**Substation inspection patrol robot**

**Who and why**
- Grid operators send people round high-voltage yards to read meters and look for hot joints. They want this done every day, by a wheeled robot with a camera head.
- We are a specialist maker, selling through integrators whose technicians service on site with hand tools.

**Volume and price**
- 100 a year. Premium product: reliability comes before price, but tooling must pay at this volume.

**Patrol**
- Follows the magnetic strip and reads the buried RFID tags that sites already have in their concrete paths.
- 1 m/s on level paths; ramps to 10°, up and down; holds there without power.
- Ground clearance 35 mm.
- 25.6 V supply, 520 W rated, 6 hours of mostly level patrol per charge. Docks and charges unattended, with nothing live to touch off the dock.

**Looking**
- Carries 2 kg of cameras and lamps, lenses at least 900 mm up when they look level.
- Looks all round without unwinding, and from 25° below level to 80° above.
- Returns to a taught view within 0.1°.

**Size**
- At most 1,000 mm long and 550 mm wide while driving, for yard gates.
- Never taller than 1,300 mm, to stay clear of live parts.
- At most 95 kg, for van ramps.

**Safety and environment**
- Stops for obstacles, and when it touches one.
- Emergency stop to ISO 13850. One person can then push it aside.
- Rain, dust, sun, up to 40 °C.
- Batteries change without stripping the robot.

**Making**
- We mill, turn, cut and fold sheet, weld, print and assemble in-house. Regular suppliers cover castings, forgings, mouldings, pressings, extrusions, composites, formed plastics, rubber, gears, circuit boards and coatings.

**Design reasoning**

**Wheels, weight and ramps**

I budget 80 kg. On a 10° ramp that is 80 × 9.81 × sin 10° = 136 N, and about 24 N more for rolling. On 260 mm tyres, two driven wheels need 160 × 0.13 / 2 = 10.4 N m each.

Four driven wheels would climb well, but must scrub sideways to turn on the strip. With 460 mm between axles and a friction of 0.7, turning on the spot takes 549 N × 0.23 m = 126 N m. Over a 408 mm track that is 40 N m a side. So I drive two front wheels and let two 125 mm castors follow.

A 200 W servo of 0.64 N m through 36:1 at 80% gives 18 N m and 83 rpm, or 1.13 m/s. Its spring brake holds 0.4 × 36 = 14.4 N m, against 8.9 for the ramp alone. Straight gearmotors don't fit: the gearbox faces are 224 mm apart, and two motors with brake and encoder already take 302. I use right-angle gearboxes and stand the motors upright, 8 mm apart.

The wheel must not hang on the gearbox. A 20 mm C45 axle runs in two 6204 bearings in its own turned housing, joined to the gearbox by a keyed sleeve. The sleeve is rigid, so housing and gearbox both pilot in the same 50 mm bore of a 12 mm bracket.

The price of front drive is braking. I estimate the centre of mass 115 mm behind the axle and 393 high. The castors then lift at 80 × 9.81 × 115/393 × 0.13/2 = 15 N m a wheel. I stop on a ramp of 1.5 m/s², which takes 7.8 N m, and limit braking nose first to 10. Slopes over 7° are taken nose uphill, so the robot backs down them. Off level track, and whenever it backs, it keeps to a crawl of 0.15 m/s.

**A frame inside, a skin outside**

The head needs a stiff footing, and a plastic shell isn't one. A 3 mm aluminium floor pan is welded to two 25 × 40 × 2.5 rails and three cross members. Eight posts carry an electronics tray and an 8 mm stand plate, and a 122 mm pedestal rises from this through the roof. The shell keeps weather out and carries only light fittings.

At 100 a year an injection tool for so large a shell won't pay, and a laminate means hand work on each one. I vacuum-form ASA from 10 mm sheet over one tool and rout the openings. That asks for draft everywhere and generous radii. Turret cover, tail cover and bumper are made the same way. Louvres, flap and the red ring are printed nylon. Tray, hangers and battery strap are cut and bent sheet. Rims are sand-cast and the pan housing investment-cast, both machined where they fit. The head casing and lamp pods are lengths of extrusion.

Two 12.8 V, 60 Ah packs in series give 25.6 V and 1,536 Wh. They lie low in the tail, and lift out under a cover with four screws, once strap and leads are off.

**A head that turns without end**

The cameras sit in a 244 mm wide casing with a lamp pod on each side, lenses at 993 mm. A yoke at lens height would balance the head, but its arms would have to pass outside 422 mm of lamps. I put the tilt axis low, 45 mm behind the pan axis, with two arms up to a bridge under the head. It then swings clear of the housing when it looks straight up.

That leaves the head unbalanced. I estimate 11 kg at 0.24 m, so 11 × 9.81 × 0.24 = 26 N m. A counterweight at the same lever would add another 11 kg. A worm holds it instead: module 1.25 on 16 mm has a lead angle of 4.5°, which locks at rest once friction passes about 0.08. Shaking can undo that, so the tilt motor has a spring brake of 1 N m, well over the 26 / 64 = 0.41 that the head can ask of it. The brake adds 36 mm to the motor, and the front cover is deep enough to clear it. A stepper giving 1.1 N m at speed makes 1.1 × 64 × 0.45 = 32 N m at the tilt. With some 3 N m for speeding up, the margin is about a tenth. Pan uses the same gear set and a shorter motor, for 10 N m.

Mesh play is set to 0.04 mm. At the wheel's 40 mm radius that is 0.06°. Each worm block slides on dowels in slots, so wear can be taken up. Absolute encoders read the output shafts, and a dowel clocks the pan base on its pedestal.

The pan housing turns on two opposed 32005 taper bearings round a fixed hollow shaft. Taking 40 N m where the base's keyway weakens it, with a notch factor of 2, gives 2 × 40,000 / 1,260 = 63 MPa, against a yield of 190 for stainless 303. A slip ring below passes power and data, and a 10 mm tube carries its leads up through the shaft. The head's cable goes through the hollow tilt shaft, after a slack loop that opens as the head tilts up.

**Seeing, touching, stopping**

Four sonars look ahead, and from full speed the robot stops in 1.13² / (2 × 1.5) = 0.43 m. The bumper can slide only 18 mm before its face is level with the nose. It trips after 4.5. From 0.15 m/s, 20 ms of delay and the braking ramp use 3 + 7.5 = 10.5 of the remaining 13.5. So the bumper protects only at a crawl, and the robot crawls whenever the sonars see something within 1.5 m. Nose downhill on 7° even that fails: the 10 N m limit leaves 0.73 m/s², which takes 3 + 15.5 = 18.5 mm. There the crawl must drop to 0.12 m/s, for 12.3.

The stop button puts both drives on their braking ramp, and a safety relay cuts the wheel motors after 1 s. The head shouldn't wait, so its motors are fed through undelayed contacts of the same relay. A second button, fed ahead of that cut, releases the wheel brakes while it is held. With the supply off, a 24 V pack releases them through a socket in the tail cover. The pack goes in the box, and has a button of its own that must be held.

For charging, a plug runs 100 mm out through a sprung flap on the left, to 37 mm beyond the tyre. A diode keeps its contacts dead off the dock.

**Building it**

The frame is welded first; castors, drives and wheel-well liners follow, then sensors, bumper slide and electronics. The shell is fitted out on the bench and lowered over the stand. The pan-tilt unit is also a bench job: tilt shaft and both worm drives, then the preset pan cartridge from below. It bolts to the pedestal with four nuts. In service the fan's filter comes out through the front hatch.

**Against the brief**

- **Size:** met with the head level. Length is 908 mm of 1,000 and width 490 of 550, at the bumper. The height is 1,093 level and at most 1,145 of 1,300, with the head tilted up about 30°. Tilted right up and turned sideways, the head reaches 390 mm from the centre line, so the computer must keep it level whenever the robot drives; that rule isn't set yet.
- **Mass:** 80 kg is an estimate, to be weighed.
- **Speed:** met, at 1.13 m/s against 1, forward with the head ahead and level; otherwise the robot crawls.
- **Clearance:** met when new, with 40 mm below the track sensor and 36 below the castors' cowls, against 35. As bought, those hang to 24.5 mm beside their wheels, 10.5 too low, so I cut them back by 11.5. Tread wear will use up the 1 mm in hand, so the cut must go higher.
- **Ramps:** torque and holding are met, with 10.4 of 18 N m and 8.9 of 14.4. With some 486 N on the driven tyres, climbing needs a friction of 160 / 486 = 0.33; wet concrete gives 0.45 or more. Stability is to be tested: with the head turned aft and tilted up I estimate a standing limit of 12° nose downhill. On slopes faced that way the computer therefore keeps it ahead and level, for arctan(115/393) = 16°. No sonar or bumper faces the rear while the robot backs down.
- **Track and tags:** provided for, with readers 40 and 93 mm above the path; reading is to be tested. Backing down a ramp, the track sensor trails the driven wheels; steering by it has to be worked out, or a second one fitted at the tail.
- **Power:** full speed on the level takes 24 × 1.13 / 0.7 = 39 W, a 10° ramp at a crawl 160 × 0.15 / 0.7 = 34, electronics, lamps and brakes about 100 and the head's motors with the tilt brake 121. That makes 260 W, so 520 is enough. Six hours allows an average of 1,536 / 6 = 256 W, enough on level paths by my estimate, as the head's motors rest between views; to be tested. At full rating the packs last 3 h.
- **Docking:** to be tested; the contacts are dead off the dock.
- **Head:** lens height (993 mm for 900), endless pan and −30 to +90° of tilt (for −25 to +80°) are met. Lifting the payload is to be tested, since the tenth in hand rests on an estimated mass. The mesh as set uses 0.06° of the 0.1°; the whole head is to be tested.
- **Obstacles:** missed. Ahead, at full speed, this rests on the sonars alone, which aren't safety-rated. The bumper's face is 486 mm wide, to cover the tyres and arches behind it, which span 483. While backing, nothing looks or feels, so the robot only crawls. The nose needs a safety-rated outdoor laser scanner, set back so that the bumper still touches first; its height, and its field past the bumper, have to be worked out. The tail needs a bumper at least 483 mm wide and sonars of its own, in the 92 mm of length left; how that bumper slides clear of the swinging castors has to be worked out too.
- **Emergency stop:** laid out for ISO 13850, to be assessed. For pushing aside, the second button works only while the battery is live and the main switch is on. Otherwise it takes the 24 V pack, which must be kept at hand. The push, 24 N on the level plus the gearboxes' drag, is to be measured.
- **Weather and 40 °C:** to be tested.
- **Battery change:** met. With eight screws out and the leads off, each 147.5 × 195 mm pack lifts through a 179 × 235 mm opening.
- **Price:** not costed.

**Open points**

The model that follows has none of these yet.

- **Hold up release:** the nose's laser scanner, the tail's bumper and sonars, steering in reverse, the slower crawl downhill, the level-head rule, the higher cut in the castors' cowls.

design.py (build123d, millimetres) builds the pieces and their assembly, and ends with product, the parts list, where each made piece names the folder of its shop programs. Its other words: bodies: what moves as one, the first standing still; joins: how the copies of a body hold; joints: a tree, each at 0 in the pose drawn; stops: copies that meet at the end of a range; couples: gears, screws, belts and cables; followers: pushed along until they touch; rolls: how it runs on the floor; springs: their two ends; cables: drawn only; order: each copy with the way it comes from, and how far; show: about six seconds of the product at work; along: threaded on before the wire is fixed; yearly: how many are made in a year; spec: the ratings, loads, sizes and flows of such a product; drives: what moves each axis; tools: tool points with their payload; unit: two parts of one bought reducer or screw. Part 1 of 5:

FILE: design.py
"""Substation inspection patrol robot: two driven wheels, two castors, a pan-tilt camera head.

The origin lies on the floor under the middle of the drive axle. The nose points to -x, the left side to -y.
"""
import math
from functools import cache

from build123d import *


PITCH = {2.5: 0.45, 3: 0.5, 4: 0.7, 5: 0.8, 6: 1, 8: 1.25}  # metric coarse threads
CLEAR = {2.5: 2.9, 3: 3.4, 4: 4.5, 5: 5.5, 6: 6.6, 8: 9}  # clearance holes
CLINCH = {4: (5.4, 7.9, 2), 5: (6.4, 8.7, 2), 6: (8.7, 11, 4)}  # clinch nuts: shank, body, height
BORE_47, BORE_24, SEAT_D = 46.985, 23.99, 25.015  # bearing seats: N7 in aluminium, m5 on the hollow shafts
TILT_BORE, LOCK_NUT_HIGH, SEAL_T = 47.01, 7.4, 1  # H7, so that the tilt bearings can be set; a GUK nut; a bonded seal
EDGE_BREAK = 0.3  # on cut edges that a hand meets, where the piece is too large to tumble; left undrawn
SIDES = (-1, 1)  # left, right
UP = (Align.CENTER, Align.CENTER, Align.MIN)
DOWN = (Align.CENTER, Align.CENTER, Align.MAX)


def sin(degrees):
    return math.sin(math.radians(degrees))


def cos(degrees):
    return math.cos(math.radians(degrees))


def tan(degrees):
    return math.tan(math.radians(degrees))


def at(point, z=(0, 0, 1), x=None):
    """A place whose z axis, and if given its x axis, point as named."""
    return Location(Plane(origin=point, z_dir=z, x_dir=x))


def grid(xs, ys):
    return [(x, y) for x in xs for y in ys]


def corners(x, y):
    return grid((-x / 2, x / 2), (-y / 2, y / 2))


def shifted(centre, points):
    return [(centre[0] + x, centre[1] + y) for x, y in points]


def circle(d, count, start=0):
    return [(d / 2 * cos(start + 360 * k / count), d / 2 * sin(start + 360 * k / count)) for k in range(count)]


def outline(points, inset=0):
    """A sketch through corners (x, y) or (x, y, radius), drawn in by inset. A negative radius is a chamfer."""
    if sum(a[0] * b[1] - b[0] * a[1] for a, b in zip(points, [*points[1:], points[0]])) < 0:
        points = points[::-1]
    with BuildSketch(mode=Mode.PRIVATE) as shape:
        Polygon(*[p[:2] for p in points], align=None)
        for x, y, *radius in points:
            if radius:
                (fillet if radius[0] > 0 else chamfer)(shape.vertices().sort_by_distance((x, y, 0))[0], abs(radius[0]))
        if inset:
            offset(amount=-inset, kind=Kind.INTERSECTION)
    return shape.sketch


def oblong(wide, high, radius=0, centre=(0, 0)):
    with BuildSketch(mode=Mode.PRIVATE) as shape:
        RectangleRounded(wide, high, radius) if radius else Rectangle(wide, high)
    return Pos(*centre) * shape.sketch


def disc(d, centre=(0, 0)):
    with BuildSketch(mode=Mode.PRIVATE) as shape:
        Circle(d / 2)
    return Pos(*centre) * shape.sketch


def slot(long, wide, centre=(0, 0), angle=0):
    with BuildSketch(mode=Mode.PRIVATE) as shape:
        SlotOverall(long, wide, rotation=angle)
    return Pos(*centre) * shape.sketch


def both(points):
    """An outline from its half at positive x."""
    return [*points, *[(-p[0], *p[1:]) for p in points[::-1] if p[0]]]


def turned(profile):
    """A body of revolution about z through corners (diameter, z) or (diameter, z, radius)."""
    with BuildPart() as body:
        revolve(Plane.XZ * outline([(p[0] / 2, *p[1:]) for p in profile]), Axis.Z)
    return body.part


def on(plane, points):
    """Places on a plane, with z out of it."""
    return [plane.location * Pos(*p) for p in points]


def level(z, way=1):
    return Plane(origin=(0, 0, z), x_dir=(1, 0, 0), z_dir=(0, 0, way))


def drill(places, d, depth):
    """Flat-bottomed holes into the part that is being built, down the z axis of each place."""
    with Locations(*places):
        Cylinder(d / 2, depth, align=DOWN, mode=Mode.SUBTRACT)


def tap(places, size, depth):
    """Blind threads, drilled three pitches deeper."""
    drill(places, size, depth)
    drill(places, size - PITCH[size], depth + 3 * PITCH[size])


def sink(places, size, depth):
    """Clearance holes, countersunk for ISO 10642 heads."""
    drill(places, CLEAR[size], depth)
    with Locations(*places):
        Cone(0, 1.12 * size + 0.02, 1.12 * size + 0.02, align=DOWN, mode=Mode.SUBTRACT)


def folded(line, thick, width, plane=Plane.XY, radius=None):
    """A strip bent along its centre line, which lies in the plane, half of the width to each side."""
    points, inner = [Vector(*p) for p in line], radius or thick
    ways = [(b - a).normalized() for a, b in zip(points, points[1:])]
    edges = {}
    for side in SIDES:
        edges[side] = []
        for p, a, b in zip(points, [ways[0], *ways], [*ways, ways[-1]]):
            mitre = Vector(-a.Y - b.Y, a.X + b.X) / (1 + a.dot(b))
            corner, turn = p + mitre * side * thick / 2, a.cross(b).Z * side
            edges[side].append((corner.X, corner.Y, *([inner if turn > 0 else inner + thick] if abs(turn) > 1e-6 else [])))
    with BuildPart() as strip:
        extrude(plane * outline(edges[-1] + edges[1][::-1]), width / 2, both=True)
    return strip.part


def thread(places, size, depth, male=False, pitch=None):
    """Entries for a piece's list of threads, down the z axis of each place."""
    return [{"male": male, "d": size, "pitch": pitch or PITCH[size], "from": list(p.position), "to": list((p * Pos(0, 0, -depth)).position)} for p in places]


def tube(outer, inner, low, high, edge=0):
    cut = [-edge] if edge else []
    return turned([(inner, low), (outer, low, *cut), (outer, high, *cut), (inner, high)])


def angle_bar(wide, high, wall, long):
    """A length of angle along x, with its heel on the axis."""
    with BuildPart() as bar:
        extrude(Plane.YZ * outline([(0, 0), (wide, 0), (wide, wall), (wall, wall), (wall, high), (0, high)]), long / 2, both=True)
    return bar.part


def keyway(long, wide, floor, z):
    """The floor of a keyway along z, on the +x side of a shaft."""
    return Plane.YZ.offset(floor) * slot(long, wide, (0, z), 90)


# ---------------------------------------------------------------- standard parts
@cache
def make_screw(kind, d, long):
    head, high, socket = {"ISO4762": {3: (5.5, 3, 2.5), 4: (7, 4, 3), 5: (8.5, 5, 4), 6: (10, 6, 5), 8: (13, 8, 6)},
                          "ISO7380": {3: (5.7, 1.65, 2), 4: (7.6, 2.2, 2.5), 5: (9.5, 2.75, 3), 6: (10.5, 3.3, 4), 8: (14, 4.4, 5)},
                          "ISO10642": {3: (6.72, 0, 2), 4: (8.96, 0, 2.5), 5: (11.2, 0, 3)}, "ISO4026": {3: (3, 0, 1.5), 4: (4, 0, 2), 5: (5, 0, 2.5)},
                          "ISO4017": {5: (8, 3.5, 0), 8: (13, 5.3, 0)}, "TAPPING": {4.2: (8, 3, 2.5)}, "ROD": {8: (8, 0, 0)}}[kind][d]
    top = {"ISO4762": [(d, 0), (head, 0), (head, high, -0.1 * d)], "ISO7380": [(d, 0), (head, 0), (head, 0.15 * high), (0.82 * head, 0.62 * high), (0.5 * head, high)],
           "TAPPING": [(d, 0), (head, 0), (head, high, 1.4)], "ISO10642": [(d, -0.62 * d), (head, 0)]}.get(kind, [(d, 0)])
    with BuildPart() as screw:
        add(turned([(0, -long), (d, -long, -0.12 * d), *top, (0, top[-1][1])]))
        if kind == "ISO4017":
            extrude(outline(circle(head / cos(30), 6)), high)
        if socket:
            extrude(level(high) * outline(circle(socket / cos(30), 6)), -max(0.6 * high, 0.35 * d), mode=Mode.SUBTRACT)
    return screw.part


def make_nut(d, flats, high):
    with BuildPart() as nut:
        extrude(outline(circle(flats / cos(30), 6)), high)
        add(tube(flats / cos(30) + 0.1, d, 0, high, 0.08 * flats), mode=Mode.INTERSECT)
    return nut.part


def make_clinch_nut(size):
    shank, body, high = CLINCH[size]
    return turned([(size, -0.9), (shank, -0.9), (shank, 0), (body, 0), (body, high), (size, high)])


def make_lock_nut():
    """GUK M20 x 1: slotted, with a nylon ring that locks it."""
    with BuildPart() as nut:
        add(turned([(20, 0), (32, 0, -0.6), (32, 5.4), (27, 5.4), (27, LOCK_NUT_HIGH, 1), (20, LOCK_NUT_HIGH)]))
        with PolarLocations(16, 4):
            Box(4, 4, 6, align=UP, mode=Mode.SUBTRACT)
    return nut.part


def make_nyloc(d, flats, high, top, collar):
    """ISO 10511."""
    with BuildPart() as nut:
        add(make_nut(d, flats, high))
        add(turned([(d, high), (collar, high), (0.85 * collar, top), (d, top)]))
    return nut.part


def make_key(wide, long, form="A"):
    """DIN 6885, with round ends (A) or square ones (B); it stands on the keyway's floor."""
    with BuildPart() as key:
        extrude(slot(long, wide) if form == "A" else oblong(long, wide), wide)
    return key.part


def make_ball_ring(bore, outside, wide, inner):
    race = bore + 0.32 * (outside - bore)
    return tube(race, bore, 0, wide) if inner else tube(outside, race + 0.1, 0, wide, 0.3)


def make_lip_seal(shaft, outside):
    """Rotary shaft seal, 7 wide, its air side on z = 0."""
    return turned([(shaft + 3, 0), (outside, 0, -0.6), (outside, 7, -0.6), (outside - 4, 7), (outside - 4, 2), (shaft + 4.5, 2), (shaft + 5, 6.5), (shaft + 3, 6.5), (shaft, 5), (shaft + 3, 2)])


def make_circlip():
    """DIN 472, for a 47 bore."""
    with BuildPart() as clip:
        add(tube(49.4, 42, 0, 1.75))
        with Locations((23, 0)):
            Box(10, 12, 5, mode=Mode.SUBTRACT)
        drill(on(level(1.75), grid([20.6], (-8.6, 8.6))), 2, 2)
    return clip.part


def make_taper_cup():
    """32005: the outer ring, its back on z = 0."""
    return turned([(37.4, 0), (47, 0, 0.6), (47, 11.5), (44, 11.5)])


def make_taper_cone():
    """32005: the inner ring with its rollers, its back at z = 15."""
    with BuildPart() as cone:
        add(turned([(25, 0), (30, 0), (30, 2), (29, 2), (33.6, 12.2), (37, 12.2), (37, 15), (25, 15, 0.6)]))
        with Locations(*[Rot(0, 0, 360 * k / 19) * Pos(0, 0, -65.17) * Rot(0, 14, 0) * Pos(0, 0, 74.4) for k in range(19)]):
            Cone(2.4, 2.76, 10)
    return cone.part


def make_hex_standoff():
    with BuildPart() as standoff:
        extrude(outline(circle(8 / cos(30), 6)), CAMERA_STANDOFF)
        drill([Pos(0, 0, CAMERA_STANDOFF), Rot(180, 0, 0)], 5, 12)
    return standoff.part


def make_reader_spacer():
    with BuildPart() as spacer:
        extrude(outline(circle(8 / cos(30), 6)), -READER_DROP)
        extrude(disc(4), 8)
        drill([at((0, 0, -READER_DROP), (0, 0, -1))], 4, 10)
    return spacer.part


def make_blind_standoff():
    return turned([(0, 0), (4.2, 0), (4.2, STANDOFF), (3, STANDOFF), (3, STANDOFF - 4), (0, STANDOFF - 4)])


def make_dowel():
    """ISO 8735, 6 x 16: a thread in its end lets it be drawn."""
    return turned([(0, -16), (6, -16, -0.6), (6, 0, -0.4), (3.3, 0), (3.3, -10), (0, -10)])


def make_bung(hole):
    """Closes an end of the tilt shaft; the one with a hole is slit, and grips the cable."""
    with BuildPart() as bung:
        add(tube(SHAFT_BORE + 1.2, 0, -10, 0, 0.8))
        if hole:
            drill([Pos(CABLE_OFF, 0)], hole, 10)
    return bung.part


def sockets(long, wide, high, count):
    return [(11 - long / 2, (k - (count - 1) / 2) * (wide - 6) / count, high + 4) for k in range(count)]


def make_case(size, ears, holes, fins=0):
    """A bought electronic unit on a base plate with ears. Its size is length, width, height and the number of sockets on top."""
    long, wide, high, count = size
    with BuildPart() as case:
        extrude(oblong(long, wide + 2 * ears, 4), 3)
        extrude(oblong(long, wide, 4), high)
        for k in range(fins):
            extrude(level(high) * oblong(long - 24, 4, 0, (12, (k - (fins - 1) / 2) * (wide - 20) / (fins - 1))), -6, mode=Mode.SUBTRACT)
        for x, y, z in sockets(*size):
            extrude(level(z) * oblong(12, (wide - 6) / count - 3, 1, (x, y)), high - z)
        drill(on(level(3), holes), CLEAR[4], 3)
    return case.part


# ---------------------------------------------------------------- shell and covers
AXLE_Z = 130
PAN_X = 46
WALL = 4
SKIRT_Z, ROOF_Z, SHELL_HALF, SIDE_DRAFT = 168, 570, 203, 1.2
TOOL_Z = SKIRT_Z - 12  # the shell is formed this far down, and trimmed
KNEE_X, KNEE_Z, KNEE_R, NOSE_LEAN, CHIN_LEAN = -322, 262, 50, 29.5, 4
BODY_EDGE, DECK_EDGE, HUMP_EDGE, BLEND = 19, 10, 15, 6
BACK_X, DECK_Z, DECK_FALL, TAIL_X = 232, 322, 10, 542
HUMP_HALF, HUMP_DRAFT, HUMP_X, HUMP_Z, HUMP_FALL = 146, 3, 519, 370, 31
ARCH_R, FLARE_R, FLARE_OUT = 143, 182, 37
TURRET_LONG, TURRET_WIDE, TURRET_NOSE, TURRET_DRAFT = 352, 194, 64, 6
RING_Z, RING_HIGH, TURRET_Z, COVER_WALL = 598, 13, 642, 3
PEDESTAL_D = 122
BEACON_AT, BEACON_Z, BEACON_D, BEACON_HOLES = (-123, -152), 580, 56, circle(34, 3)
HATCH_HALF, HATCH_LOW, HATCH_TOP, HATCH_R, HATCH_T, SEAM = 170, 210, 515, 14, 3, 1.5
FOAM_T, FOAM_GAP, FOAM_WIDE = 6, 4, 7  # soft EPDM sponge behind the hatch and the tail cover, 20 kPa when squeezed by this third
FLAP_X, FLAP_Z, FLAP_WIDE, FLAP_HIGH, FLAP_OPEN = -211, 253, 74, 104, 108
FLAP_PIN, FLAP_PIN_D, WELL_DEEP, WELL_WALL = (9 - FLAP_WIDE / 2, -7.5), 3, 19, 2.5  # its hinge, and the well behind it
SLOT_X, SLOT_Z = -301, 201  # the skirt is cut away behind the bumper, which slides in under the nose
SPEAKER_AT, FAN_AT = (-114, 362), (63, 412)
SKIRT_SCREWS, TRAY_SCREWS, STAND_SCREWS = [(-222, 186), (344, 196)], [(-62, 333), (176, 333)], [(FAN_AT[0] + side * 31.5, 500) for side in SIDES]
SHELL_SCREWS = SKIRT_SCREWS + TRAY_SCREWS + STAND_SCREWS
WHIP_X, WHIP_Y = 397, 171
NOSE_CAMERA_X, NOSE_CAMERA_Z, NOSE_SLEEVE_D = -178, 539, 38
AERIAL_X, AERIAL_Z, AERIAL_HOLES, AERIAL_FEED, FEED_D = -212, 314, [(-10, -14), (8, -42)], (0, -26), 8.5
TAIL_SEAM = [(296, 620), (296, 383, 18), (495, 338), (560, 338), (560, 620)]
TAIL_SCREW, INSERT_D, TAIL_GAP = (340, 393), 5, 1
BACK_SCREW_Y, BACK_SCREW_Z = 80, 345  # two more screws, in the tail cover's back
BAY_X, BAY_LONG, BAY_WIDE, BAY_R, UPSTAND = 410.5, 179, 235, 5, 4  # the batteries come out under the tail cover
LEDGE_X, LEDGE = 304, UPSTAND + FOAM_GAP - TAIL_GAP  # there the roof steps down, to a ledge that drains round the upstand
VENT_AT, VENT, VENT_DEEP = (310, 417), [(0, 0, 5), (82, 0, 5), (0, 49, 5)], 10  # behind the tail cover's slots
RING_SCREWS = [(PAN_X + x, y) for x, y in ((-156, 0), (156, 0), *corners(150, 138))]


def nose_x(z):
    return KNEE_X + (z - KNEE_Z) * tan(NOSE_LEAN if z > KNEE_Z else CHIN_LEAN)


def deck_z(x):
    return DECK_Z - (x - BACK_X) * tan(DECK_FALL)


def hump_z(x):
    return HUMP_Z + (HUMP_X - x) * tan(HUMP_FALL)


def side_y(z, half=SHELL_HALF, draft=SIDE_DRAFT, base=SKIRT_Z):
    return half - (z - base) * tan(draft)


def flank(side, x, z, depth=0):
    """A place on the shell's flank, with z pointing out."""
    return at((x, side * side_y(z), z), (0, side * cos(SIDE_DRAFT), sin(SIDE_DRAFT)), (-side, 0, 0)) * Pos(0, 0, -depth)


def hump_flank(side, x, z, depth=0):
    return at((x, side * side_y(z, HUMP_HALF, HUMP_DRAFT, 280), z), (0, side * cos(HUMP_DRAFT), sin(HUMP_DRAFT)), (-side, 0, 0)) * Pos(0, 0, -depth)


def nose(y, z, depth=0):
    """A place on the nose, with z pointing out and y up the slope."""
    lean = NOSE_LEAN if z > KNEE_Z else CHIN_LEAN
    return at((nose_x(z), y, z), (-cos(lean), 0, sin(lean)), (0, -1, 0)) * Pos(0, 0, -depth)


def deck(side):
    return at((WHIP_X, side * WHIP_Y, deck_z(WHIP_X)), (sin(DECK_FALL), 0, cos(DECK_FALL)), (cos(DECK_FALL), 0, -sin(DECK_FALL)))


def hump(x, y, depth=0):
    return at((x, y, hump_z(x)), (sin(HUMP_FALL), 0, cos(HUMP_FALL)), (0, 1, 0)) * Pos(0, 0, -depth)


def tail_screws(depth=0):
    back = [at((HUMP_X + (HUMP_Z - BACK_SCREW_Z) * tan(HUMP_DRAFT), side * BACK_SCREW_Y, BACK_SCREW_Z), (cos(HUMP_DRAFT), 0, sin(HUMP_DRAFT))) for side in SIDES]
    return [p * Pos(0, 0, -depth) for p in (*[hump_flank(side, *TAIL_SCREW) for side in SIDES], *back)]


def drafted(profile, inset, edge, half=SHELL_HALF, draft=SIDE_DRAFT, base=SKIRT_Z):
    """A side view drawn out to two leaning flanks, with rounded edges."""
    low = min(p[1] for p in profile) + inset
    width = [side_y(z, half, draft, base) - inset / cos(draft) for z in (0, 700)]
    with BuildPart() as body:
        extrude(Plane.XZ * outline(profile, inset), 300, both=True)
        extrude(Plane.YZ * outline(both([(width[0], 0), (width[1], 700)])), 700, both=True, mode=Mode.INTERSECT)
        fillet([e for e in body.edges() if abs(e.center().Y) > 50 and e.center().Z > low + 1], edge - inset)
    return body.part


def oval(z, inset=0):
    """The turret's plan at a height: four arcs."""
    less = inset / cos(TURRET_DRAFT) + (z - RING_Z) * tan(TURRET_DRAFT)
    a, b, r = TURRET_LONG / 2 - less, TURRET_WIDE / 2 - less, TURRET_NOSE - less
    big = ((a - r) ** 2 + b * b - r * r) / (2 * (b - r))
    x, y = (a - r) * big / (big - r), (big - b) * r / (big - r)
    with BuildSketch(mode=Mode.PRIVATE) as plan:
        with BuildLine():
            for side in SIDES:
                ThreePointArc((side * x, -side * y), (side * a, 0), (side * x, side * y))
                ThreePointArc((side * x, side * y), (0, side * b), (-side * x, side * y))
        make_face()
    return Pos(PAN_X, 0, z) * plan.sketch


def turret(low, high, inset=0, edge=0):
    with BuildPart() as body:
        extrude(oval(low, inset), high - low, dir=(0, 0, 1), taper=TURRET_DRAFT)
        if edge:
            fillet(body.edges().group_by(Axis.Z)[-1], edge)
    return body.part


def hump_body(inset, ledge=0):
    drop = ledge / (cos(HUMP_FALL) - sin(HUMP_FALL) * tan(HUMP_DRAFT))
    foot = hump(LEDGE_X + ledge * cos(HUMP_FALL), 0, ledge).position
    step = [(foot.X, foot.Z, 4), (LEDGE_X, hump_z(LEDGE_X), 17)] if ledge else []
    side = [(150, 200), (HUMP_X + 170 * tan(HUMP_DRAFT), 200), (HUMP_X + drop * tan(HUMP_DRAFT), HUMP_Z - drop, 22), *step, (205, hump_z(205), 20), (150, hump_z(205) - 40)]
    return drafted(side, inset, HUMP_EDGE, HUMP_HALF, HUMP_DRAFT, 280)


def flare(inset):
    """The wheel arch: it rises from the flank in a hollow sweep and ends in a round lip."""
    profile = [(0, -30), (FLARE_R + 24, -30), (FLARE_R + 24, -9), (FLARE_R - 19, 6, 24), (ARCH_R + 9, FLARE_OUT, 7), (0, FLARE_OUT + 26)]
    with BuildPart() as body:
        section = outline(both(profile), inset) & oblong(400, 400, 0, (200, 0))
        revolve(Plane.XZ * section, Axis.Z)
    return body.part


@cache
def shell_body(inset):
    """The shell as a solid, drawn in by inset: 0 is the skin, WALL the forming tool."""
    low = TOOL_Z - 20
    with BuildPart() as body:
        add(drafted([(nose_x(low), low), (BACK_X + 9, low), (BACK_X - 11, ROOF_Z, 45), (nose_x(ROOF_Z), ROOF_Z, 70), (KNEE_X, KNEE_Z, KNEE_R)], inset, BODY_EDGE))
        add(drafted([(120, low), (TAIL_X + 4, low), (TAIL_X, deck_z(TAIL_X), 14), (BACK_X - 6, deck_z(BACK_X - 6), 45), (BACK_X - 50, 470, 14), (120, 470, 14)], inset, DECK_EDGE))
        fillet(body.edges(Select.NEW), BLEND + inset)
        add(hump_body(inset, LEDGE))
        fillet(body.edges(Select.NEW), BLEND + inset)
        add(turret(ROOF_Z - 30, RING_Z - inset, inset, 7 - inset))
        fillet(body.edges(Select.NEW), 2 * BLEND + inset)
        with Locations(BEACON_AT):
            add(turned([(0, 520), (BEACON_D + 18 - 2 * inset, 520), (BEACON_D + 8 - 2 * inset, BEACON_Z - inset, 7 - inset), (0, BEACON_Z - inset)]))
        fillet(body.edges(Select.NEW), BLEND / 2 + inset)
        with Locations(*[flank(side, 0, AXLE_Z) for side in SIDES]):
            add(flare(inset))
        split(bisect_by=Plane.XY.offset(TOOL_Z - inset))
    return body.part


def grille(centre, d, count, slot):
    """Level slots that fill a circle."""
    rows = [(k - (count - 1) / 2) * d / count for k in range(count)]
    with BuildSketch(mode=Mode.PRIVATE) as slots:
        for z in rows:
            with Locations((centre[0], centre[1] + z)):
                SlotOverall(round(2 * math.sqrt(d * d / 4 - z * z)), slot)
    return slots.sketch


def shell_openings():
    """What is routed out of the shell: for each way of looking, the outlines (x, z), (y, z) or (x, y)."""
    arch = disc(2 * ARCH_R, (0, AXLE_Z))
    flap = Pos(FLAP_X, FLAP_Z) * oblong(FLAP_WIDE + 2 * SEAM, FLAP_HIGH + 2 * SEAM, 5)
    vent = Pos(*VENT_AT) * outline(VENT)
    hatch = Pos(0, (HATCH_LOW + HATCH_TOP) / 2) * oblong(2 * (HATCH_HALF + SEAM), HATCH_TOP - HATCH_LOW + 2 * SEAM, HATCH_R)
    corner, chin = oblong(50, 50, 5, (SLOT_X - 25, SLOT_Z - 25)), oblong(2 * (SHELL_HALF - 10), 50, 5, (0, SLOT_Z - 25))
    return {"left": [arch, flap, grille(SPEAKER_AT, 82, 9, 4.5), vent, corner], "right": [arch, grille(FAN_AT, 126, 14, 4.5), vent, corner],
            "front": [hatch, disc(NOSE_SLEEVE_D + 0.4, (0, NOSE_CAMERA_Z)), chin],
            "top": [disc(PEDESTAL_D + 18, (PAN_X, 0)), oblong(BAY_LONG, BAY_WIDE, BAY_R, (BAY_X, 0))]}


def shell_holes():
    """Drilled holes: place and diameter."""
    return [*[(flank(side, x, z), CLEAR[6]) for side in SIDES for x, z in SHELL_SCREWS], *[(deck(side), 10.5) for side in SIDES],
            *[(p, INSERT_D) for p in tail_screws()], *[(Pos(x, y, RING_Z), CLEAR[4]) for x, y in RING_SCREWS],
            (Pos(*BEACON_AT, BEACON_Z), 12.5), *[(Pos(*p, BEACON_Z), CLEAR[4]) for p in shifted(BEACON_AT, BEACON_HOLES)],
            *[(flank(1, AERIAL_X, AERIAL_Z) * Pos(*p), CLEAR[4]) for p in AERIAL_HOLES], (flank(1, AERIAL_X, AERIAL_Z) * Pos(*AERIAL_FEED), FEED_D)]


def make_shell():
    cuts = shell_openings()
    with BuildPart() as shell:
        add(shell_body(0))
        add(shell_body(WALL), mode=Mode.SUBTRACT)
        split(bisect_by=Plane.XY.offset(SKIRT_Z))
        for name, side in (("left", -1), ("right", 1)):
            for shape in cuts[name]:
                extrude(Plane.XZ.offset(-side * 120) * shape, 180, dir=(0, side, 0), mode=Mode.SUBTRACT)
        for shape in cuts["front"]:
            extrude(Plane.YZ.offset(-125) * shape, 240, dir=(-1, 0, 0), mode=Mode.SUBTRACT)
        for shape in cuts["top"]:
            extrude(Plane.XY.offset(340) * shape, 280, dir=(0, 0, 1), mode=Mode.SUBTRACT)
        for place, d in shell_holes():
            drill([place * Pos(0, 0, 1)], d, WALL + 2)
    return shell.part


def nose_sheet(depth, thick, half, low, top, radius):
    """A panel that follows the nose round its knee, its face so deep under the skin."""
    middle = depth + thick / 2
    turn = (NOSE_LEAN - CHIN_LEAN) / 2
    knee = nose(0, KNEE_Z, middle) * Pos(0, -middle * tan(turn))
    line = [(p.position.X, p.position.Z) for p in (nose(0, low, middle), knee, nose(0, top, middle))]
    with BuildPart() as panel:
        add(folded(line, thick, 2 * half, Plane.XZ, KNEE_R - depth - thick))
        fillet([e for e in panel.edges() if abs(e.length - thick) < 0.01 and abs(abs(e.center().Y) - half) < 0.01], radius)
    return panel.part


HATCH_SCREWS = grid((-154, 154), (241, 488))
SONARS = grid((-132, 132), (324, 466))
PULL_Z, PULL_WIDE, PULL_HIGH = 468, 104, 54


def pull_opening():
    return nose(0, PULL_Z) * oblong(PULL_WIDE + 0.6, PULL_HIGH + 0.6, 6.3)


def make_hatch():
    with BuildPart() as hatch:
        add(nose_sheet(0, HATCH_T, HATCH_HALF, HATCH_LOW, HATCH_TOP, HATCH_R))
        drill([nose(y, z) for y, z in HATCH_SCREWS], CLEAR[5], HATCH_T)
        drill([nose(y, z) for y, z in SONARS], 20.4, HATCH_T)
        extrude(pull_opening(), -HATCH_T, mode=Mode.SUBTRACT)
    return hatch.part


FRAME_DEEP, FRAME_T, HATCH_STANDOFF_D, GASKET_IN = HATCH_T + FOAM_GAP, 2, 7.1, 3.5


def make_hatch_gasket():
    """The hatch is screwed down on four standoffs, which set the squeeze. Between this ring and the spacer runs a gutter."""
    ring = lambda inset: (HATCH_HALF - inset, HATCH_LOW + inset, HATCH_TOP - inset * cos(NOSE_LEAN), HATCH_R - inset)
    with BuildPart() as gasket:
        add(nose_sheet(FRAME_DEEP - FOAM_T, FOAM_T, *ring(GASKET_IN)))
        add(nose_sheet(0, FRAME_DEEP + 1, *ring(GASKET_IN + FOAM_WIDE)), mode=Mode.SUBTRACT)
    return gasket.part


def nose_backing(depth, thick):
    """It is as wide as the flat of the nose, and so laps the shell by 6 to 13 at the sides. An elastic polyurethane bonds and seals it."""
    with BuildPart() as panel:
        add(nose_sheet(depth, thick, SHELL_HALF, SLOT_Z + 1, HATCH_TOP + 16, HATCH_R))
        extrude(Plane.YZ * outline(both([(side_y(z) - BODY_EDGE + 1, z) for z in (SKIRT_Z, ROOF_Z)])), 400, both=True, mode=Mode.INTERSECT)
        extrude(nose(0, HATCH_TOP) * disc(40, (0, 27.7)), -20, mode=Mode.SUBTRACT)  # clears the nose camera, and leaves a land under it
    return panel.part


def make_hatch_spacer():
    """It sets the frame back from the skin. The gutter drains through its gap, behind the bumper."""
    with BuildPart() as spacer:
        add(nose_backing(WALL, FRAME_DEEP - WALL))
        add(nose_sheet(0, FRAME_DEEP + 1, HATCH_HALF + SEAM, HATCH_LOW - SEAM, HATCH_TOP + SEAM, HATCH_R), mode=Mode.SUBTRACT)
        extrude(nose(0, SLOT_Z) * oblong(30, 30), -20, mode=Mode.SUBTRACT)
    return spacer.part


def make_hatch_frame():
    """A rim behind the hatch's edge, with ears for its screws."""
    window = both([(149, 30, 6), (149, 248, 4), (136, 248, 4), (136, 274, 8)])  # up the slope from the knee
    with BuildPart() as frame:
        add(nose_backing(FRAME_DEEP, FRAME_T))
        extrude(nose(0, KNEE_Z + 14) * Pos(0, -14 / cos(NOSE_LEAN)) * outline(window), -20, mode=Mode.SUBTRACT)
        drill([nose(y, z) for y, z in HATCH_SCREWS], HATCH_STANDOFF_D, FRAME_DEEP + FRAME_T)
    return frame.part


def make_hatch_pull():
    with BuildPart() as pull:
        extrude(oblong(PULL_WIDE, PULL_HIGH, 6), -HATCH_T)
        extrude(level(-HATCH_T) * oblong(PULL_WIDE + 12, PULL_HIGH + 12, 8), -2)  # bonding flange
        extrude(level(-HATCH_T) * Pos(0, -2) * oblong(PULL_WIDE - 2, PULL_HIGH - 6, 6), -20)
        extrude(Pos(0, -9) * oblong(PULL_WIDE - 8, 28, 3), -20.5, mode=Mode.SUBTRACT)
        extrude(level(-HATCH_T) * Pos(0, 8) * oblong(PULL_WIDE - 8, 22, 3), -17.5, mode=Mode.SUBTRACT)  # finger hold behind the lip
    return pull.part


def flap_pin(y):
    """On the flap's hinge, with z up along it."""
    return at((FLAP_PIN[0], y, FLAP_PIN[1]), (0, 1, 0), (1, 0, 0))


WELL_HIGH = FLAP_HIGH + 2 * SEAM
COIL_D, COIL_WIRE, COIL_LONG = 5.4, 0.8, 14


def make_flap():
    """The door in the left flank, hinged at its front edge. The charging plug pushes it open, and a spring shuts it."""
    with BuildPart() as flap:
        extrude(Plane.XZ * outline([(-FLAP_WIDE / 2, -WALL), (FLAP_WIDE / 2, -WALL), (FLAP_WIDE / 2, 0), (-FLAP_WIDE / 2, 0, 3)]), FLAP_HIGH / 2, both=True)
        extrude(oblong(FLAP_WIDE, FLAP_HIGH, 4), -WALL, mode=Mode.INTERSECT)
        for side in SIDES:  # knuckles
            extrude(flap_pin(side * (COIL_LONG / 2 + 1)) * outline([(-4, -4.5), (4, -4.5), (4, 4, 3.9), (-4, 4, 3.9)]), side * (WELL_HIGH / 2 - COIL_LONG / 2 - 1.3))
        drill([flap_pin(WELL_HIGH / 2)], FLAP_PIN_D + 0.3, WELL_HIGH)
    return flap.part


def make_flap_well():
    """Bonded behind the flap, it carries the hinge, and leads what comes through the seam out again."""
    wide, centre = FLAP_WIDE + 2 * SEAM + 1, (-0.5, 0)
    with BuildPart() as well:
        extrude(level(-WALL) * oblong(wide + 2 * WELL_WALL, WELL_HIGH + 2 * WELL_WALL, 7, centre), WALL - WELL_DEEP - 2)
        extrude(level(-WALL) * oblong(wide + 17, WELL_HIGH + 11, 7, (centre[0], 3)), -2)  # bonding flange
        extrude(level(-WALL) * oblong(wide, WELL_HIGH, 5, centre), WALL - WELL_DEEP, mode=Mode.SUBTRACT)
        extrude(level(-WALL) * oblong(6, 30, 1, (FLAP_WIDE / 2, 0)), WALL - WELL_DEEP)  # the flap shuts on it
        extrude(oblong(PLUG_WIDE + 3, PLUG_HIGH + 5, 2, (PLUG_X - FLAP_X, 0)), -30, mode=Mode.SUBTRACT)
        drill([flap_pin(WELL_HIGH)], FLAP_PIN_D + 0.1, 2 * WELL_HIGH)
        drill([Pos(FLAP_PIN[0] + COIL_D / 2 - 0.5, (COIL_WIRE - COIL_LONG) / 2, 1 - WELL_DEEP)], 1.5, 4)  # for the spring's leg
    return well.part


def make_flap_pin():
    return tube(FLAP_PIN_D, 0, -WELL_HIGH / 2 - WELL_WALL, WELL_HIGH / 2 + WELL_WALL)


SPRING_TIPS = [(COIL_D / 2, WELL_DEEP + 2 + FLAP_PIN[1], (COIL_WIRE - COIL_LONG) / 2), (-7.5, FLAP_PIN[1] + WALL + 0.1, (COIL_LONG - COIL_WIRE) / 2)]  # in the well, on the flap


def make_flap_spring():  # 16 coils, drawn as a ring; wound up by 120 degrees, it shuts the flap with 30 N mm
    with BuildPart() as spring:
        add(tube(COIL_D + COIL_WIRE + 0.1, COIL_D - COIL_WIRE - 0.1, -COIL_LONG / 2 - 0.1, COIL_LONG / 2 + 0.1))
        for root, tip in zip(((COIL_D / 2, 0), (0, -COIL_D / 2)), SPRING_TIPS):
            leg = Vector(tip) - Vector(*root, tip[2])
            extrude(at((*root, tip[2]), leg) * disc(COIL_WIRE), leg.length)
    return spring.part


def tail_louvres():
    with BuildSketch(mode=Mode.PRIVATE) as slots:
        for k in range(5):
            with Locations((314, 424 + 10 * k)):
                SlotOverall(76 - 15 * k, 4.5, align=(Align.MIN, Align.CENTER))
    return slots.sketch


PANEL_AT = [(420, 45), (420, -45), (368, 0), (472, 0)]  # stop button, main switch, brake release and its socket on the tail cover


def tail_holes():
    return [*[(p, CLEAR[4]) for p in tail_screws(-TAIL_GAP - COVER_WALL)], *[(hump(*p, -TAIL_GAP - COVER_WALL), 22.5) for p in PANEL_AT]]


def make_tail_cover():
    with BuildPart() as cover:
        add(hump_body(-TAIL_GAP - COVER_WALL))
        add(hump_body(-TAIL_GAP), mode=Mode.SUBTRACT)
        extrude(Plane.XZ * outline(TAIL_SEAM), 200, both=True, mode=Mode.INTERSECT)
        extrude(Plane.XZ * tail_louvres(), 200, both=True, mode=Mode.SUBTRACT)
        for place, d in tail_holes():
            drill([place * Pos(0, 0, 1)], d, COVER_WALL + 2)
    return cover.part


def bay_ring(thick):
    """All round the battery bay's opening, on the ledge."""
    long = BAY_LONG / cos(HUMP_FALL)
    with BuildPart() as ring:
        extrude(oblong(BAY_WIDE + 2 * FOAM_WIDE, long + 2 * FOAM_WIDE, BAY_R + FOAM_WIDE), thick)
        extrude(oblong(BAY_WIDE, long, BAY_R), thick, mode=Mode.SUBTRACT)
    return ring.part


def make_tail_upstand():
    return bay_ring(UPSTAND)


def make_tail_seal():
    return bay_ring(FOAM_T)


RIB_X, TAIL_RIB = 343, (15, 15, 2, 220)


def make_tail_rib():  # bonded under the cover's open edge, it keeps the seal squeezed there
    return angle_bar(*TAIL_RIB)


def blade(y, rise, deep):
    """A louvre's blade along x. Blades rise inward and overlap, so that rain runs out again."""
    return Plane.YZ * outline([(y, 0), (y + 2, 0), (y + 2 + rise, deep), (y + rise, deep)])


def make_vent_louvre(side):  # bonded behind a vent, with z pointing out
    with BuildPart() as louvre:
        extrude(outline(VENT, -3), -VENT_DEEP)
        extrude(outline(VENT), -VENT_DEEP, mode=Mode.SUBTRACT)
        with BuildPart():
            for y in range(-2, 36, 8):
                extrude(blade(y, VENT_DEEP, -VENT_DEEP), 100, both=True)
            extrude(outline(VENT, -1), -VENT_DEEP, mode=Mode.INTERSECT)
        if side > 0:
            mirror(about=Plane.YZ, mode=Mode.REPLACE)
    return louvre.part


def make_ring():
    """The red ring, with its point over the turret's nose."""
    tip = PAN_X - TURRET_LONG / 2
    with BuildPart() as ring:
        add(turret(RING_Z - 22, RING_Z + RING_HIGH, -2))
        add(turret(RING_Z - 23, RING_Z + 0.3, -0.7), mode=Mode.SUBTRACT)  # it stands on its bosses, in a bed of sealant
        point = both([(150, RING_Z + 30), (150, RING_Z - 1), (30, RING_Z - 1, 16), (0, RING_Z - 27, 9)])
        with BuildPart(mode=Mode.INTERSECT):
            extrude(Plane.YZ.offset(tip - 20) * outline(point), 60, dir=(1, 0, 0))
            with Locations((PAN_X, 0, RING_Z - 1)):
                Box(400, 300, 30, align=UP)
        extrude(oval(RING_Z, 28), 20, dir=(0, 0, 1), mode=Mode.SUBTRACT)
        extrude(Pos(0, 0, 3) * oval(RING_Z, 8), 20, dir=(0, 0, 1), mode=Mode.SUBTRACT)
        with Locations(*[(x, y, RING_Z) for x, y in RING_SCREWS]):
            Cylinder(5.5, RING_HIGH, align=UP)  # bosses
        drill([at((x, y, RING_Z), (0, 0, -1)) for x, y in RING_SCREWS], 3.3, RING_HIGH)
    return ring.part


def turret_cap(inset):
    return turret(RING_Z + RING_HIGH - 10 - inset, TURRET_Z - inset, inset, 20 - inset)


def make_turret_cover():
    with BuildPart() as cover:
        add(turret_cap(0))
        add(turret_cap(COVER_WALL), mode=Mode.SUBTRACT)
        split(bisect_by=Plane.XY.offset(RING_Z + RING_HIGH + 0.1))  # the glue's gap
        drill([Pos(PAN_X, 0, TURRET_Z)], PEDESTAL_D + 2, 10)
    return cover.part


def make_mast_seal():
    """A V-ring, stretched over the pedestal. Its lip is pressed against the underside of the turret cover, at z = 0."""
    bore = PEDESTAL_D - 1
    return turned([(bore, -9), (bore + 12, -9), (bore + 12, -5.5), (bore + 4, -4), (bore + 14, -0.7), (bore + 13, 0.6), (bore, -3)])


BUMPER_X, BUMPER_BACK, BUMPER_HALF, BUMPER_Z, BUMPER_HIGH, BUMPER_DRAFT = -345, -268, 243, 161, 76, 1.5  # as wide as the wheel arches
BUMPER_SCREWS = [at((BUMPER_X, side * 173, 157), (-1, 0, 0)) for side in SIDES]
BUMPER_TRAVEL = 18  # until its face is level with the nose


def bumper_body(inset):
    with BuildPart() as body:
        face = Plane.YZ.offset(BUMPER_X + inset) * Pos(0, BUMPER_Z) * oblong(2 * (BUMPER_HALF - inset), BUMPER_HIGH - 2 * inset, 9 - inset)
        extrude(face, BUMPER_BACK - BUMPER_X + 10, dir=(1, 0, 0), taper=-BUMPER_DRAFT)
        fillet(body.edges().group_by(Axis.X)[0], 6 - inset)
    return body.part


def bumper_notch():
    """Room for the shell's nose and the sensor box, in plan; wide enough for one corner to give alone."""
    half = SHELL_HALF + 5.5
    return outline(both([(half, BUMPER_BACK + 60), (half, nose_x(SLOT_Z), 5)])).rotate(Axis.Z, -90)


def make_bumper():
    with BuildPart() as bumper:
        add(bumper_body(0))
        add(bumper_body(COVER_WALL), mode=Mode.SUBTRACT)
        split(bisect_by=Plane.YZ.offset(BUMPER_BACK), keep=Keep.BOTTOM)
        extrude(level(BUMPER_Z) * bumper_notch(), BUMPER_HIGH, both=True, mode=Mode.SUBTRACT)
        drill(BUMPER_SCREWS, CLEAR[6], COVER_WALL)
    return bumper.part


AERIAL_SEAT = at((0, 0, 14), (0, 1, 0))


def make_aerial_block():
    with BuildPart() as block:
        extrude(outline([(-20, 0, 2), (20, 0, 2), (20, -54, 5), (-6, -54, 5), (-20, -22, 8)]), 26)
        tap(on(level(0, -1), [(x, -y) for x, y in AERIAL_HOLES]), 4, 8)
        drill([AERIAL_SEAT], 10, 11)  # M10
        drill([AERIAL_SEAT], FEED_D, 6 - AERIAL_FEED[1])  # the aerial's coaxial lead runs down this bore, and through the next into the shell
        drill([at((*AERIAL_FEED, 0), (0, 0, -1))], FEED_D, 14)
    return block.part


def make_aerial():
    return turned([(0, -9), (10, -9), (10, 0), (16, 0), (16, 30), (9, 84), (8, 168, 3), (0, 168)])


def make_whip():
    """Its foot lies on the sloping deck; the whip stands upright."""
    with BuildPart() as whip:
        add(turned([(0, -13), (10, -13), (10, 0), (24, 0), (24, 7, 3), (0, 7)]))
        with Locations(Pos(0, 0, 4) * Rot(0, -DECK_FALL, 0)):
            add(turned([(0, 0), (19, 0), (19, 66), (8, 92), (3, 92), (3, 108), (7, 110), (7, 126), (3, 128), (3, 184), (7, 186), (7, 200), (3, 202), (3, 246), (5, 248), (5, 257), (0, 257)]))
    return whip.part


BEACON_FOOT = 9


def make_beacon_base():
    with BuildPart() as base:
        add(turned([(0, -14), (12, -14), (12, 0), (BEACON_D, 0), (BEACON_D, BEACON_FOOT, -0.5), (0, BEACON_FOOT)]))
        drill(on(level(0, -1), BEACON_HOLES), 4, 8)
    return base.part


def make_beacon():
    return turned([(0, BEACON_FOOT), (BEACON_D - 2, BEACON_FOOT), (BEACON_D - 6, 31, 19), (0, 31)])


def make_sonar():
    """Its barrel sits in the hatch; its face is tilted down to look level along the path."""
    with BuildPart() as sonar:
        with Locations(Pos(0, 0, 8) * Rot(NOSE_LEAN, 0, 0)):
            add(turned([(0, -20), (28, -20), (27, 0, 2), (19, 0), (19, -1), (0, -1)]))
        split(bisect_by=Plane.XY)
        Cylinder(10, 20, align=DOWN)
    return sonar.part


NOSE_SLEEVE = [(30, -42), (NOSE_SLEEVE_D, -42, -0.5), (NOSE_SLEEVE_D, 0, -1), (30, 0)]


def make_nose_sleeve():
    return turned(NOSE_SLEEVE)


def make_nose_camera():
    return turned([(0, -48), (12, -48), (12, -42), (29.8, -42), (29.8, -1), (22, -1), (20, -3), (0, -3)])


def make_speaker():
    return turned([(70, 0), (82, 0), (82, 3), (72, 3), (40, 16), (44, 16), (44, 28), (0, 28), (0, 10), (24, 13)])


def make_stop_button():
    return turned([(0, -46), (21, -46), (21, -14), (22, -14), (22, 0), (30, 0), (30, 8), (18, 8), (18, 16), (40, 16), (40, 28, 7), (0, 28)])


def make_release_button():
    return turned([(0, -36), (21, -36), (21, -14), (22, -14), (22, 0), (29, 0), (29, 9, 1.5), (22, 9), (22, 7), (0, 7)])


def make_release_socket():  # drawn with its cap on
    return turned([(0, -30), (21, -30), (21, -14), (22, -14), (22, 0), (29, 0), (29, 10, 2), (0, 10)])


def make_main_switch():
    with BuildPart() as switch:
        add(turned([(0, -44), (21, -44), (21, -14), (22, -14), (22, 0), (32, 0), (32, 10, 2), (0, 10)]))
        extrude(level(10) * slot(28, 7), 12)
    return switch.part


# ---------------------------------------------------------------- frame, all
FLOOR_Z, FLOOR_T = 170, 3
FLOOR_TOP = FLOOR_Z + FLOOR_T
RAIL_IN, RAIL_WIDE, RAIL_HIGH, RAIL_WALL, RAIL_FROM, RAIL_TO = 124, 25, 40, 2.5, -300, 525
RAIL_Y, RAIL_OUT, RAIL_TOP = RAIL_IN + RAIL_WIDE / 2, RAIL_IN + RAIL_WIDE, FLOOR_TOP + RAIL_HIGH
CROSS_X, SLEEVE_D = (-160, 187.5, RAIL_TO - RAIL_WIDE / 2), 14
POST_SPAN, POST_D = 242, 20
POSTS = grid((PAN_X - POST_SPAN / 2, PAN_X + POST_SPAN / 2), (-RAIL_Y, RAIL_Y))
TRAY_Z, TRAY_T, STAND_Z, STAND_T = 346, 2, 548, 8
BRACKET_T, BRACKET_SCREW_X, BRACKET_SCREW_Z = 12, (-42, -15, 15, 42), FLOOR_TOP + RAIL_HIGH / 2
GEAR_Y, MOTOR_IN = RAIL_IN - BRACKET_T, 78  # the gearbox's face, and from there to the motor's axis
CASTOR_X, CASTOR_Y, CASTOR_TRAIL, CASTOR_D, BEAM_T = 460, 125, 36, 125, 12
CASTOR_Z, BEAM_WINDOW = FLOOR_Z - BEAM_T, (50, 110, 12)
CASTOR_HOLES = corners(60, 80)  # the usual castor plate, 100 x 85
BEAM_SCREWS = grid((CASTOR_X - 25, CASTOR_X + 25), (-RAIL_Y, RAIL_Y))
BATTERY_X, BATTERY_LONG, BATTERY_WIDE, BATTERY_HIGH = 350, 147.5, 195, 150  # two, end to end between the cross members
MAT_T, POLE_X, POLE_Y, POLE_HIGH = 3, 14, 60, 10
STRAP_WIDE, STRAP_FOOT = 70, 109
CUSHION_Y, CUSHION_T, CUSHION_GAP = 82, 8, 5  # the strap's feet seat on the floor pan, and two foam cushions under it press the packs down with 240 N
SERVO_AT, SERVO_SIZE, SERVO_HOLES = grid([112], (-58, 58)), (110, 74, 36, 5), corners(90, 84)
READER_X, READER_HOLES, READER_DROP = -100, corners(80, 80), 40  # its face is 93 over the ground, its coil 55 and more under the floor pan
BOX_X, BOX_LONG, BOX_HALF, BOX_Z = -214, 88, 156, 65
CRADLE_SCREWS, SHIELD_SCREWS = grid((6, 32), (-169, 169)), grid([-14], (-100, 100))
TRACK_X, TRACK_HIGH, BAR_SCREWS = 26, 25, grid([0], (-80, 80))  # the magnetic bar hangs under the box's rear edge, 40 over the track; washers lower it
GUIDE_X, GUIDE_LONG, GUIDE_HIGH, GUIDE_SCREWS = -302, 62, 23, grid((11, 36), [-14.5])  # the bumper's guides stand on the floor pan, beside the rails
BUMPER_ROD_Y, BUMPER_ROD_Z = 171, FLOOR_TOP + GUIDE_HIGH / 2
BAR_X, BAR_WIDE, BAR_HIGH, BAR_T, BAR_HALF = BUMPER_X + COVER_WALL, 20, 40, 4, 186
FLOOR_FRONT = BAR_X + BAR_T + BUMPER_TRAVEL  # the bumper's bar stops on this edge
GUARD_T, GUARD_R, GUARD_GAP = 1.5, 166, 9  # the wheel well's liner: its radius, and how far under the flank's skin it ends
WELL_X, FLANGE_X = 162, 166.5  # where the floor pan and its flanges end at the liner and its seal
DECK_X, DECK_LONG, DECK_T = -175, 166, 5
DECK_TOP = RAIL_TOP + DECK_T
DIN_X, DIN_SCREWS = -131, (-100, 0, 100)
PLUG_X, PLUG_WIDE, PLUG_HIGH, PLUG_LONG, PLUG_STROKE, PLUG_GRIP = FLAP_X + 6, 36, 38, 174, 100, 21.5
PLUG_Y = -178.5  # its nose, behind the well; run out, it stands 37 beyond the tyre and 20 beyond the open flap
SLIDE_Y, SLIDE_LONG, SLIDE_SCREWS, CARRIAGE_Y, CARRIAGE_HOLES = -74, 150, (-60, -20, 20, 60), -25, corners(25, 20)  # miniature rail, size 15
ACTUATOR_Y, ACTUATOR_LONG, ACTUATOR_HOLES = 8, PLUG_STROKE + 70, grid((-18, 18), (20, 120))

def wall_line(z, thick):
    """Where the middle of a sheet lies that bears on the inside of the flank."""
    return side_y(z) - (WALL + thick / 2) / cos(SIDE_DRAFT), z


def guide(side):
    return at((GUIDE_X, side * BUMPER_ROD_Y, BUMPER_ROD_Z), (0, 0, side), (1, 0, 0))


def shield(side):
    return Pos(BOX_X, 0, FLOOR_Z) * Rot(0, 0, 90 - 90 * side) * Pos(BOX_LONG / 2, 0)


SERVO_FEET, READER_FEET = [p for centre in SERVO_AT for p in shifted(centre, SERVO_HOLES)], shifted((READER_X, 0), READER_HOLES)
BOX_FEET = [*shifted((BOX_X, 0), CRADLE_SCREWS), *[tuple((shield(side) * Pos(*p)).position)[:2] for side in SIDES for p in SHIELD_SCREWS]]
GUIDE_HOLES = [(GUIDE_X + u, side * (BUMPER_ROD_Y + v)) for side in SIDES for u, v in GUIDE_SCREWS]
STRAP_SCREWS = corners(28, 2 * STRAP_FOOT)
STRAP_HOLES = shifted((BATTERY_X, 0), STRAP_SCREWS)
FLOOR_GROMMET, GROMMET_HOLE, MOTOR_WINDOW = (-75, 0), 18, (84, 2 * (GEAR_Y - MOTOR_IN) + 68, 4)


def make_floor():
    """The floor pan: its four flanges carry the shell's skirt."""
    middle = FLOOR_Z + FLOOR_T / 2
    with BuildPart() as floor:
        plan = both([(186, FLOOR_FRONT, 8), (186, -WELL_X), (RAIL_OUT, -WELL_X), (RAIL_OUT, WELL_X), (186, WELL_X), (186, 534, 8)])
        extrude(level(FLOOR_Z) * outline([(x, y, *r) for y, x, *r in plan]), FLOOR_T)
        for start, end, top in ((-290, -FLANGE_X, 196.5), (FLANGE_X, 520, 210)):
            half = [wall_line(middle, FLOOR_T), wall_line(top, FLOOR_T)]
            add(folded([(-y, z) for y, z in half[::-1]] + half, FLOOR_T, end - start, Plane.YZ.offset((start + end) / 2)))
        extrude(level(FLOOR_Z) * oblong(*MOTOR_WINDOW), FLOOR_T, mode=Mode.SUBTRACT)  # the motors stand up through it
        for side in SIDES:
            seat = both([(56, GEAR_Y - 1), (56, RAIL_IN + 0.5), (22, RAIL_IN + 0.5), (22, RAIL_IN + 18)])
            extrude(level(FLOOR_Z) * outline([(x, side * y) for x, y in seat]), FLOOR_T, mode=Mode.SUBTRACT)
        for d, spots in ((CLEAR[8], POSTS + BEAM_SCREWS), (CLINCH[6][0], GUIDE_HOLES), (CLINCH[4][0], SERVO_FEET + READER_FEET), (CLINCH[5][0], STRAP_HOLES + BOX_FEET), (GROMMET_HOLE, [FLOOR_GROMMET])):
            drill(on(level(FLOOR_TOP), spots), d, FLOOR_T)
        drill([flank(side, x, z, WALL) for side in SIDES for x, z in SKIRT_SCREWS], CLINCH[6][0], FLOOR_T)
    return floor.part


def make_floor_seal():
    """One of two halves that close the floor round the gearboxes."""
    with BuildPart() as seal:
        extrude(outline([(0, -78), (52, -78, 6), (52, 78, 6), (0, 78)]), 2)
        for side in SIDES:
            extrude(oblong(59.4, 59.4, 4, (0, side * (GEAR_Y - MOTOR_IN))), 2, mode=Mode.SUBTRACT)
    return seal.part


def box_tube(wide, high, wall, start, end):
    with BuildPart() as bar:
        extrude(Plane.YZ.offset(start) * oblong(wide, high), end - start)
        extrude(Plane.YZ.offset(start) * oblong(wide - 2 * wall, high - 2 * wall), end - start, mode=Mode.SUBTRACT)
    return bar.part


def make_rail():
    with BuildPart() as rail:
        add(box_tube(RAIL_WIDE, RAIL_HIGH, RAIL_WALL, RAIL_FROM, RAIL_TO))
        drill(on(level(RAIL_HIGH / 2), [(x, 0) for x, y in POSTS + BEAM_SCREWS if y > 0]), SLEEVE_D + 0.25, RAIL_HIGH)
        drill([at((x, RAIL_WIDE / 2, 0), (0, 1, 0)) for x in BRACKET_SCREW_X], SLEEVE_D + 0.25, RAIL_WIDE)
    return rail.part


def make_sleeve(long):
    """Welded into a rail, it keeps a screw from crushing the tube."""
    return tube(SLEEVE_D, CLEAR[8], 0, long)


def make_cross_member():
    return box_tube(RAIL_WIDE, RAIL_HIGH, RAIL_WALL, -RAIL_IN, RAIL_IN)


def make_front_deck():
    with BuildPart() as plate:
        extrude(oblong(DECK_LONG, 2 * RAIL_OUT - 10, 5), DECK_T)
        top = Plane(Pos(-DECK_X, 0, DECK_T))
        drill(on(top, [(PLUG_X, SLIDE_Y + y) for y in SLIDE_SCREWS]), 3, DECK_T)
        drill(on(top, [*grid([DIN_X], DIN_SCREWS), *shifted((PLUG_X, ACTUATOR_Y), ACTUATOR_HOLES)]), 4, DECK_T)
    return plate.part


def make_castor_beam():
    with BuildPart() as beam:
        extrude(oblong(92, 2 * CASTOR_Y + 110, 8), BEAM_T)
        extrude(oblong(*BEAM_WINDOW), BEAM_T, mode=Mode.SUBTRACT)
        drill(on(level(BEAM_T), [*[(x, y + side * CASTOR_Y) for side in SIDES for x, y in CASTOR_HOLES], *[(x - CASTOR_X, y) for x, y in BEAM_SCREWS]]), 8, BEAM_T)
    return beam.part


GUARD_LOW, ARCH_SWEEP, ARCH_END = FLOOR_TOP - AXLE_Z, 73, 9  # the arch is rolled so far to each side, and its ends stay flat
ARCH_EDGE = Pos(0, 0, side_y(AXLE_Z) - GUARD_GAP - RAIL_OUT) * Rot(-SIDE_DRAFT, 0, 0)


def make_wheel_guard():
    """The back of the wheel well, bedded in sealant on the rail. Like its arch it is drawn about the axle, with z outward."""
    with BuildPart() as guard:
        extrude(disc(2 * GUARD_R) & oblong(400, 200, 0, (0, GUARD_LOW + 100)), GUARD_T)
        drill(on(level(GUARD_T), grid(BRACKET_SCREW_X, [BRACKET_SCREW_Z - AXLE_Z])), CLEAR[8], GUARD_T)
    return guard.part


def make_wheel_arch():
    """Welded to the guard all along. Its ends pass down through the floor pan, and a bead of sealant closes the joint."""
    middle = GUARD_R - GUARD_T / 2
    x, y = middle * sin(ARCH_SWEEP) + ARCH_END * cos(ARCH_SWEEP), middle * cos(ARCH_SWEEP) - ARCH_END * sin(ARCH_SWEEP)
    with BuildPart() as arch:
        add(folded([(x, y), (0, middle / cos(ARCH_SWEEP)), (-x, y)], GUARD_T, 60, level(GUARD_T + 30), GUARD_R - GUARD_T))
        split(bisect_by=Plane(ARCH_EDGE), keep=Keep.BOTTOM)
    return arch.part


def make_arch_seal():
    """Its clip grips the arch's edge, at z = 0, and its bulb is pressed against the inside of the shell's flare."""
    d = 2 * GUARD_R - GUARD_T
    half = [(GUARD_T, 0), (GUARD_T, -7), (5, -7), (5, 1.5), (10, 3.5, 2), (10, 12, 4.9)]
    with BuildPart() as seal:
        add(turned([(d + wide, *rest) for wide, *rest in both(half)]))
        split(bisect_by=Plane.XZ.offset(AXLE_Z - FLOOR_Z + 1), keep=Keep.BOTTOM)
    return seal.part


LOWER_POST, UPPER_POST = TRAY_Z - RAIL_TOP, STAND_Z - TRAY_Z - TRAY_T
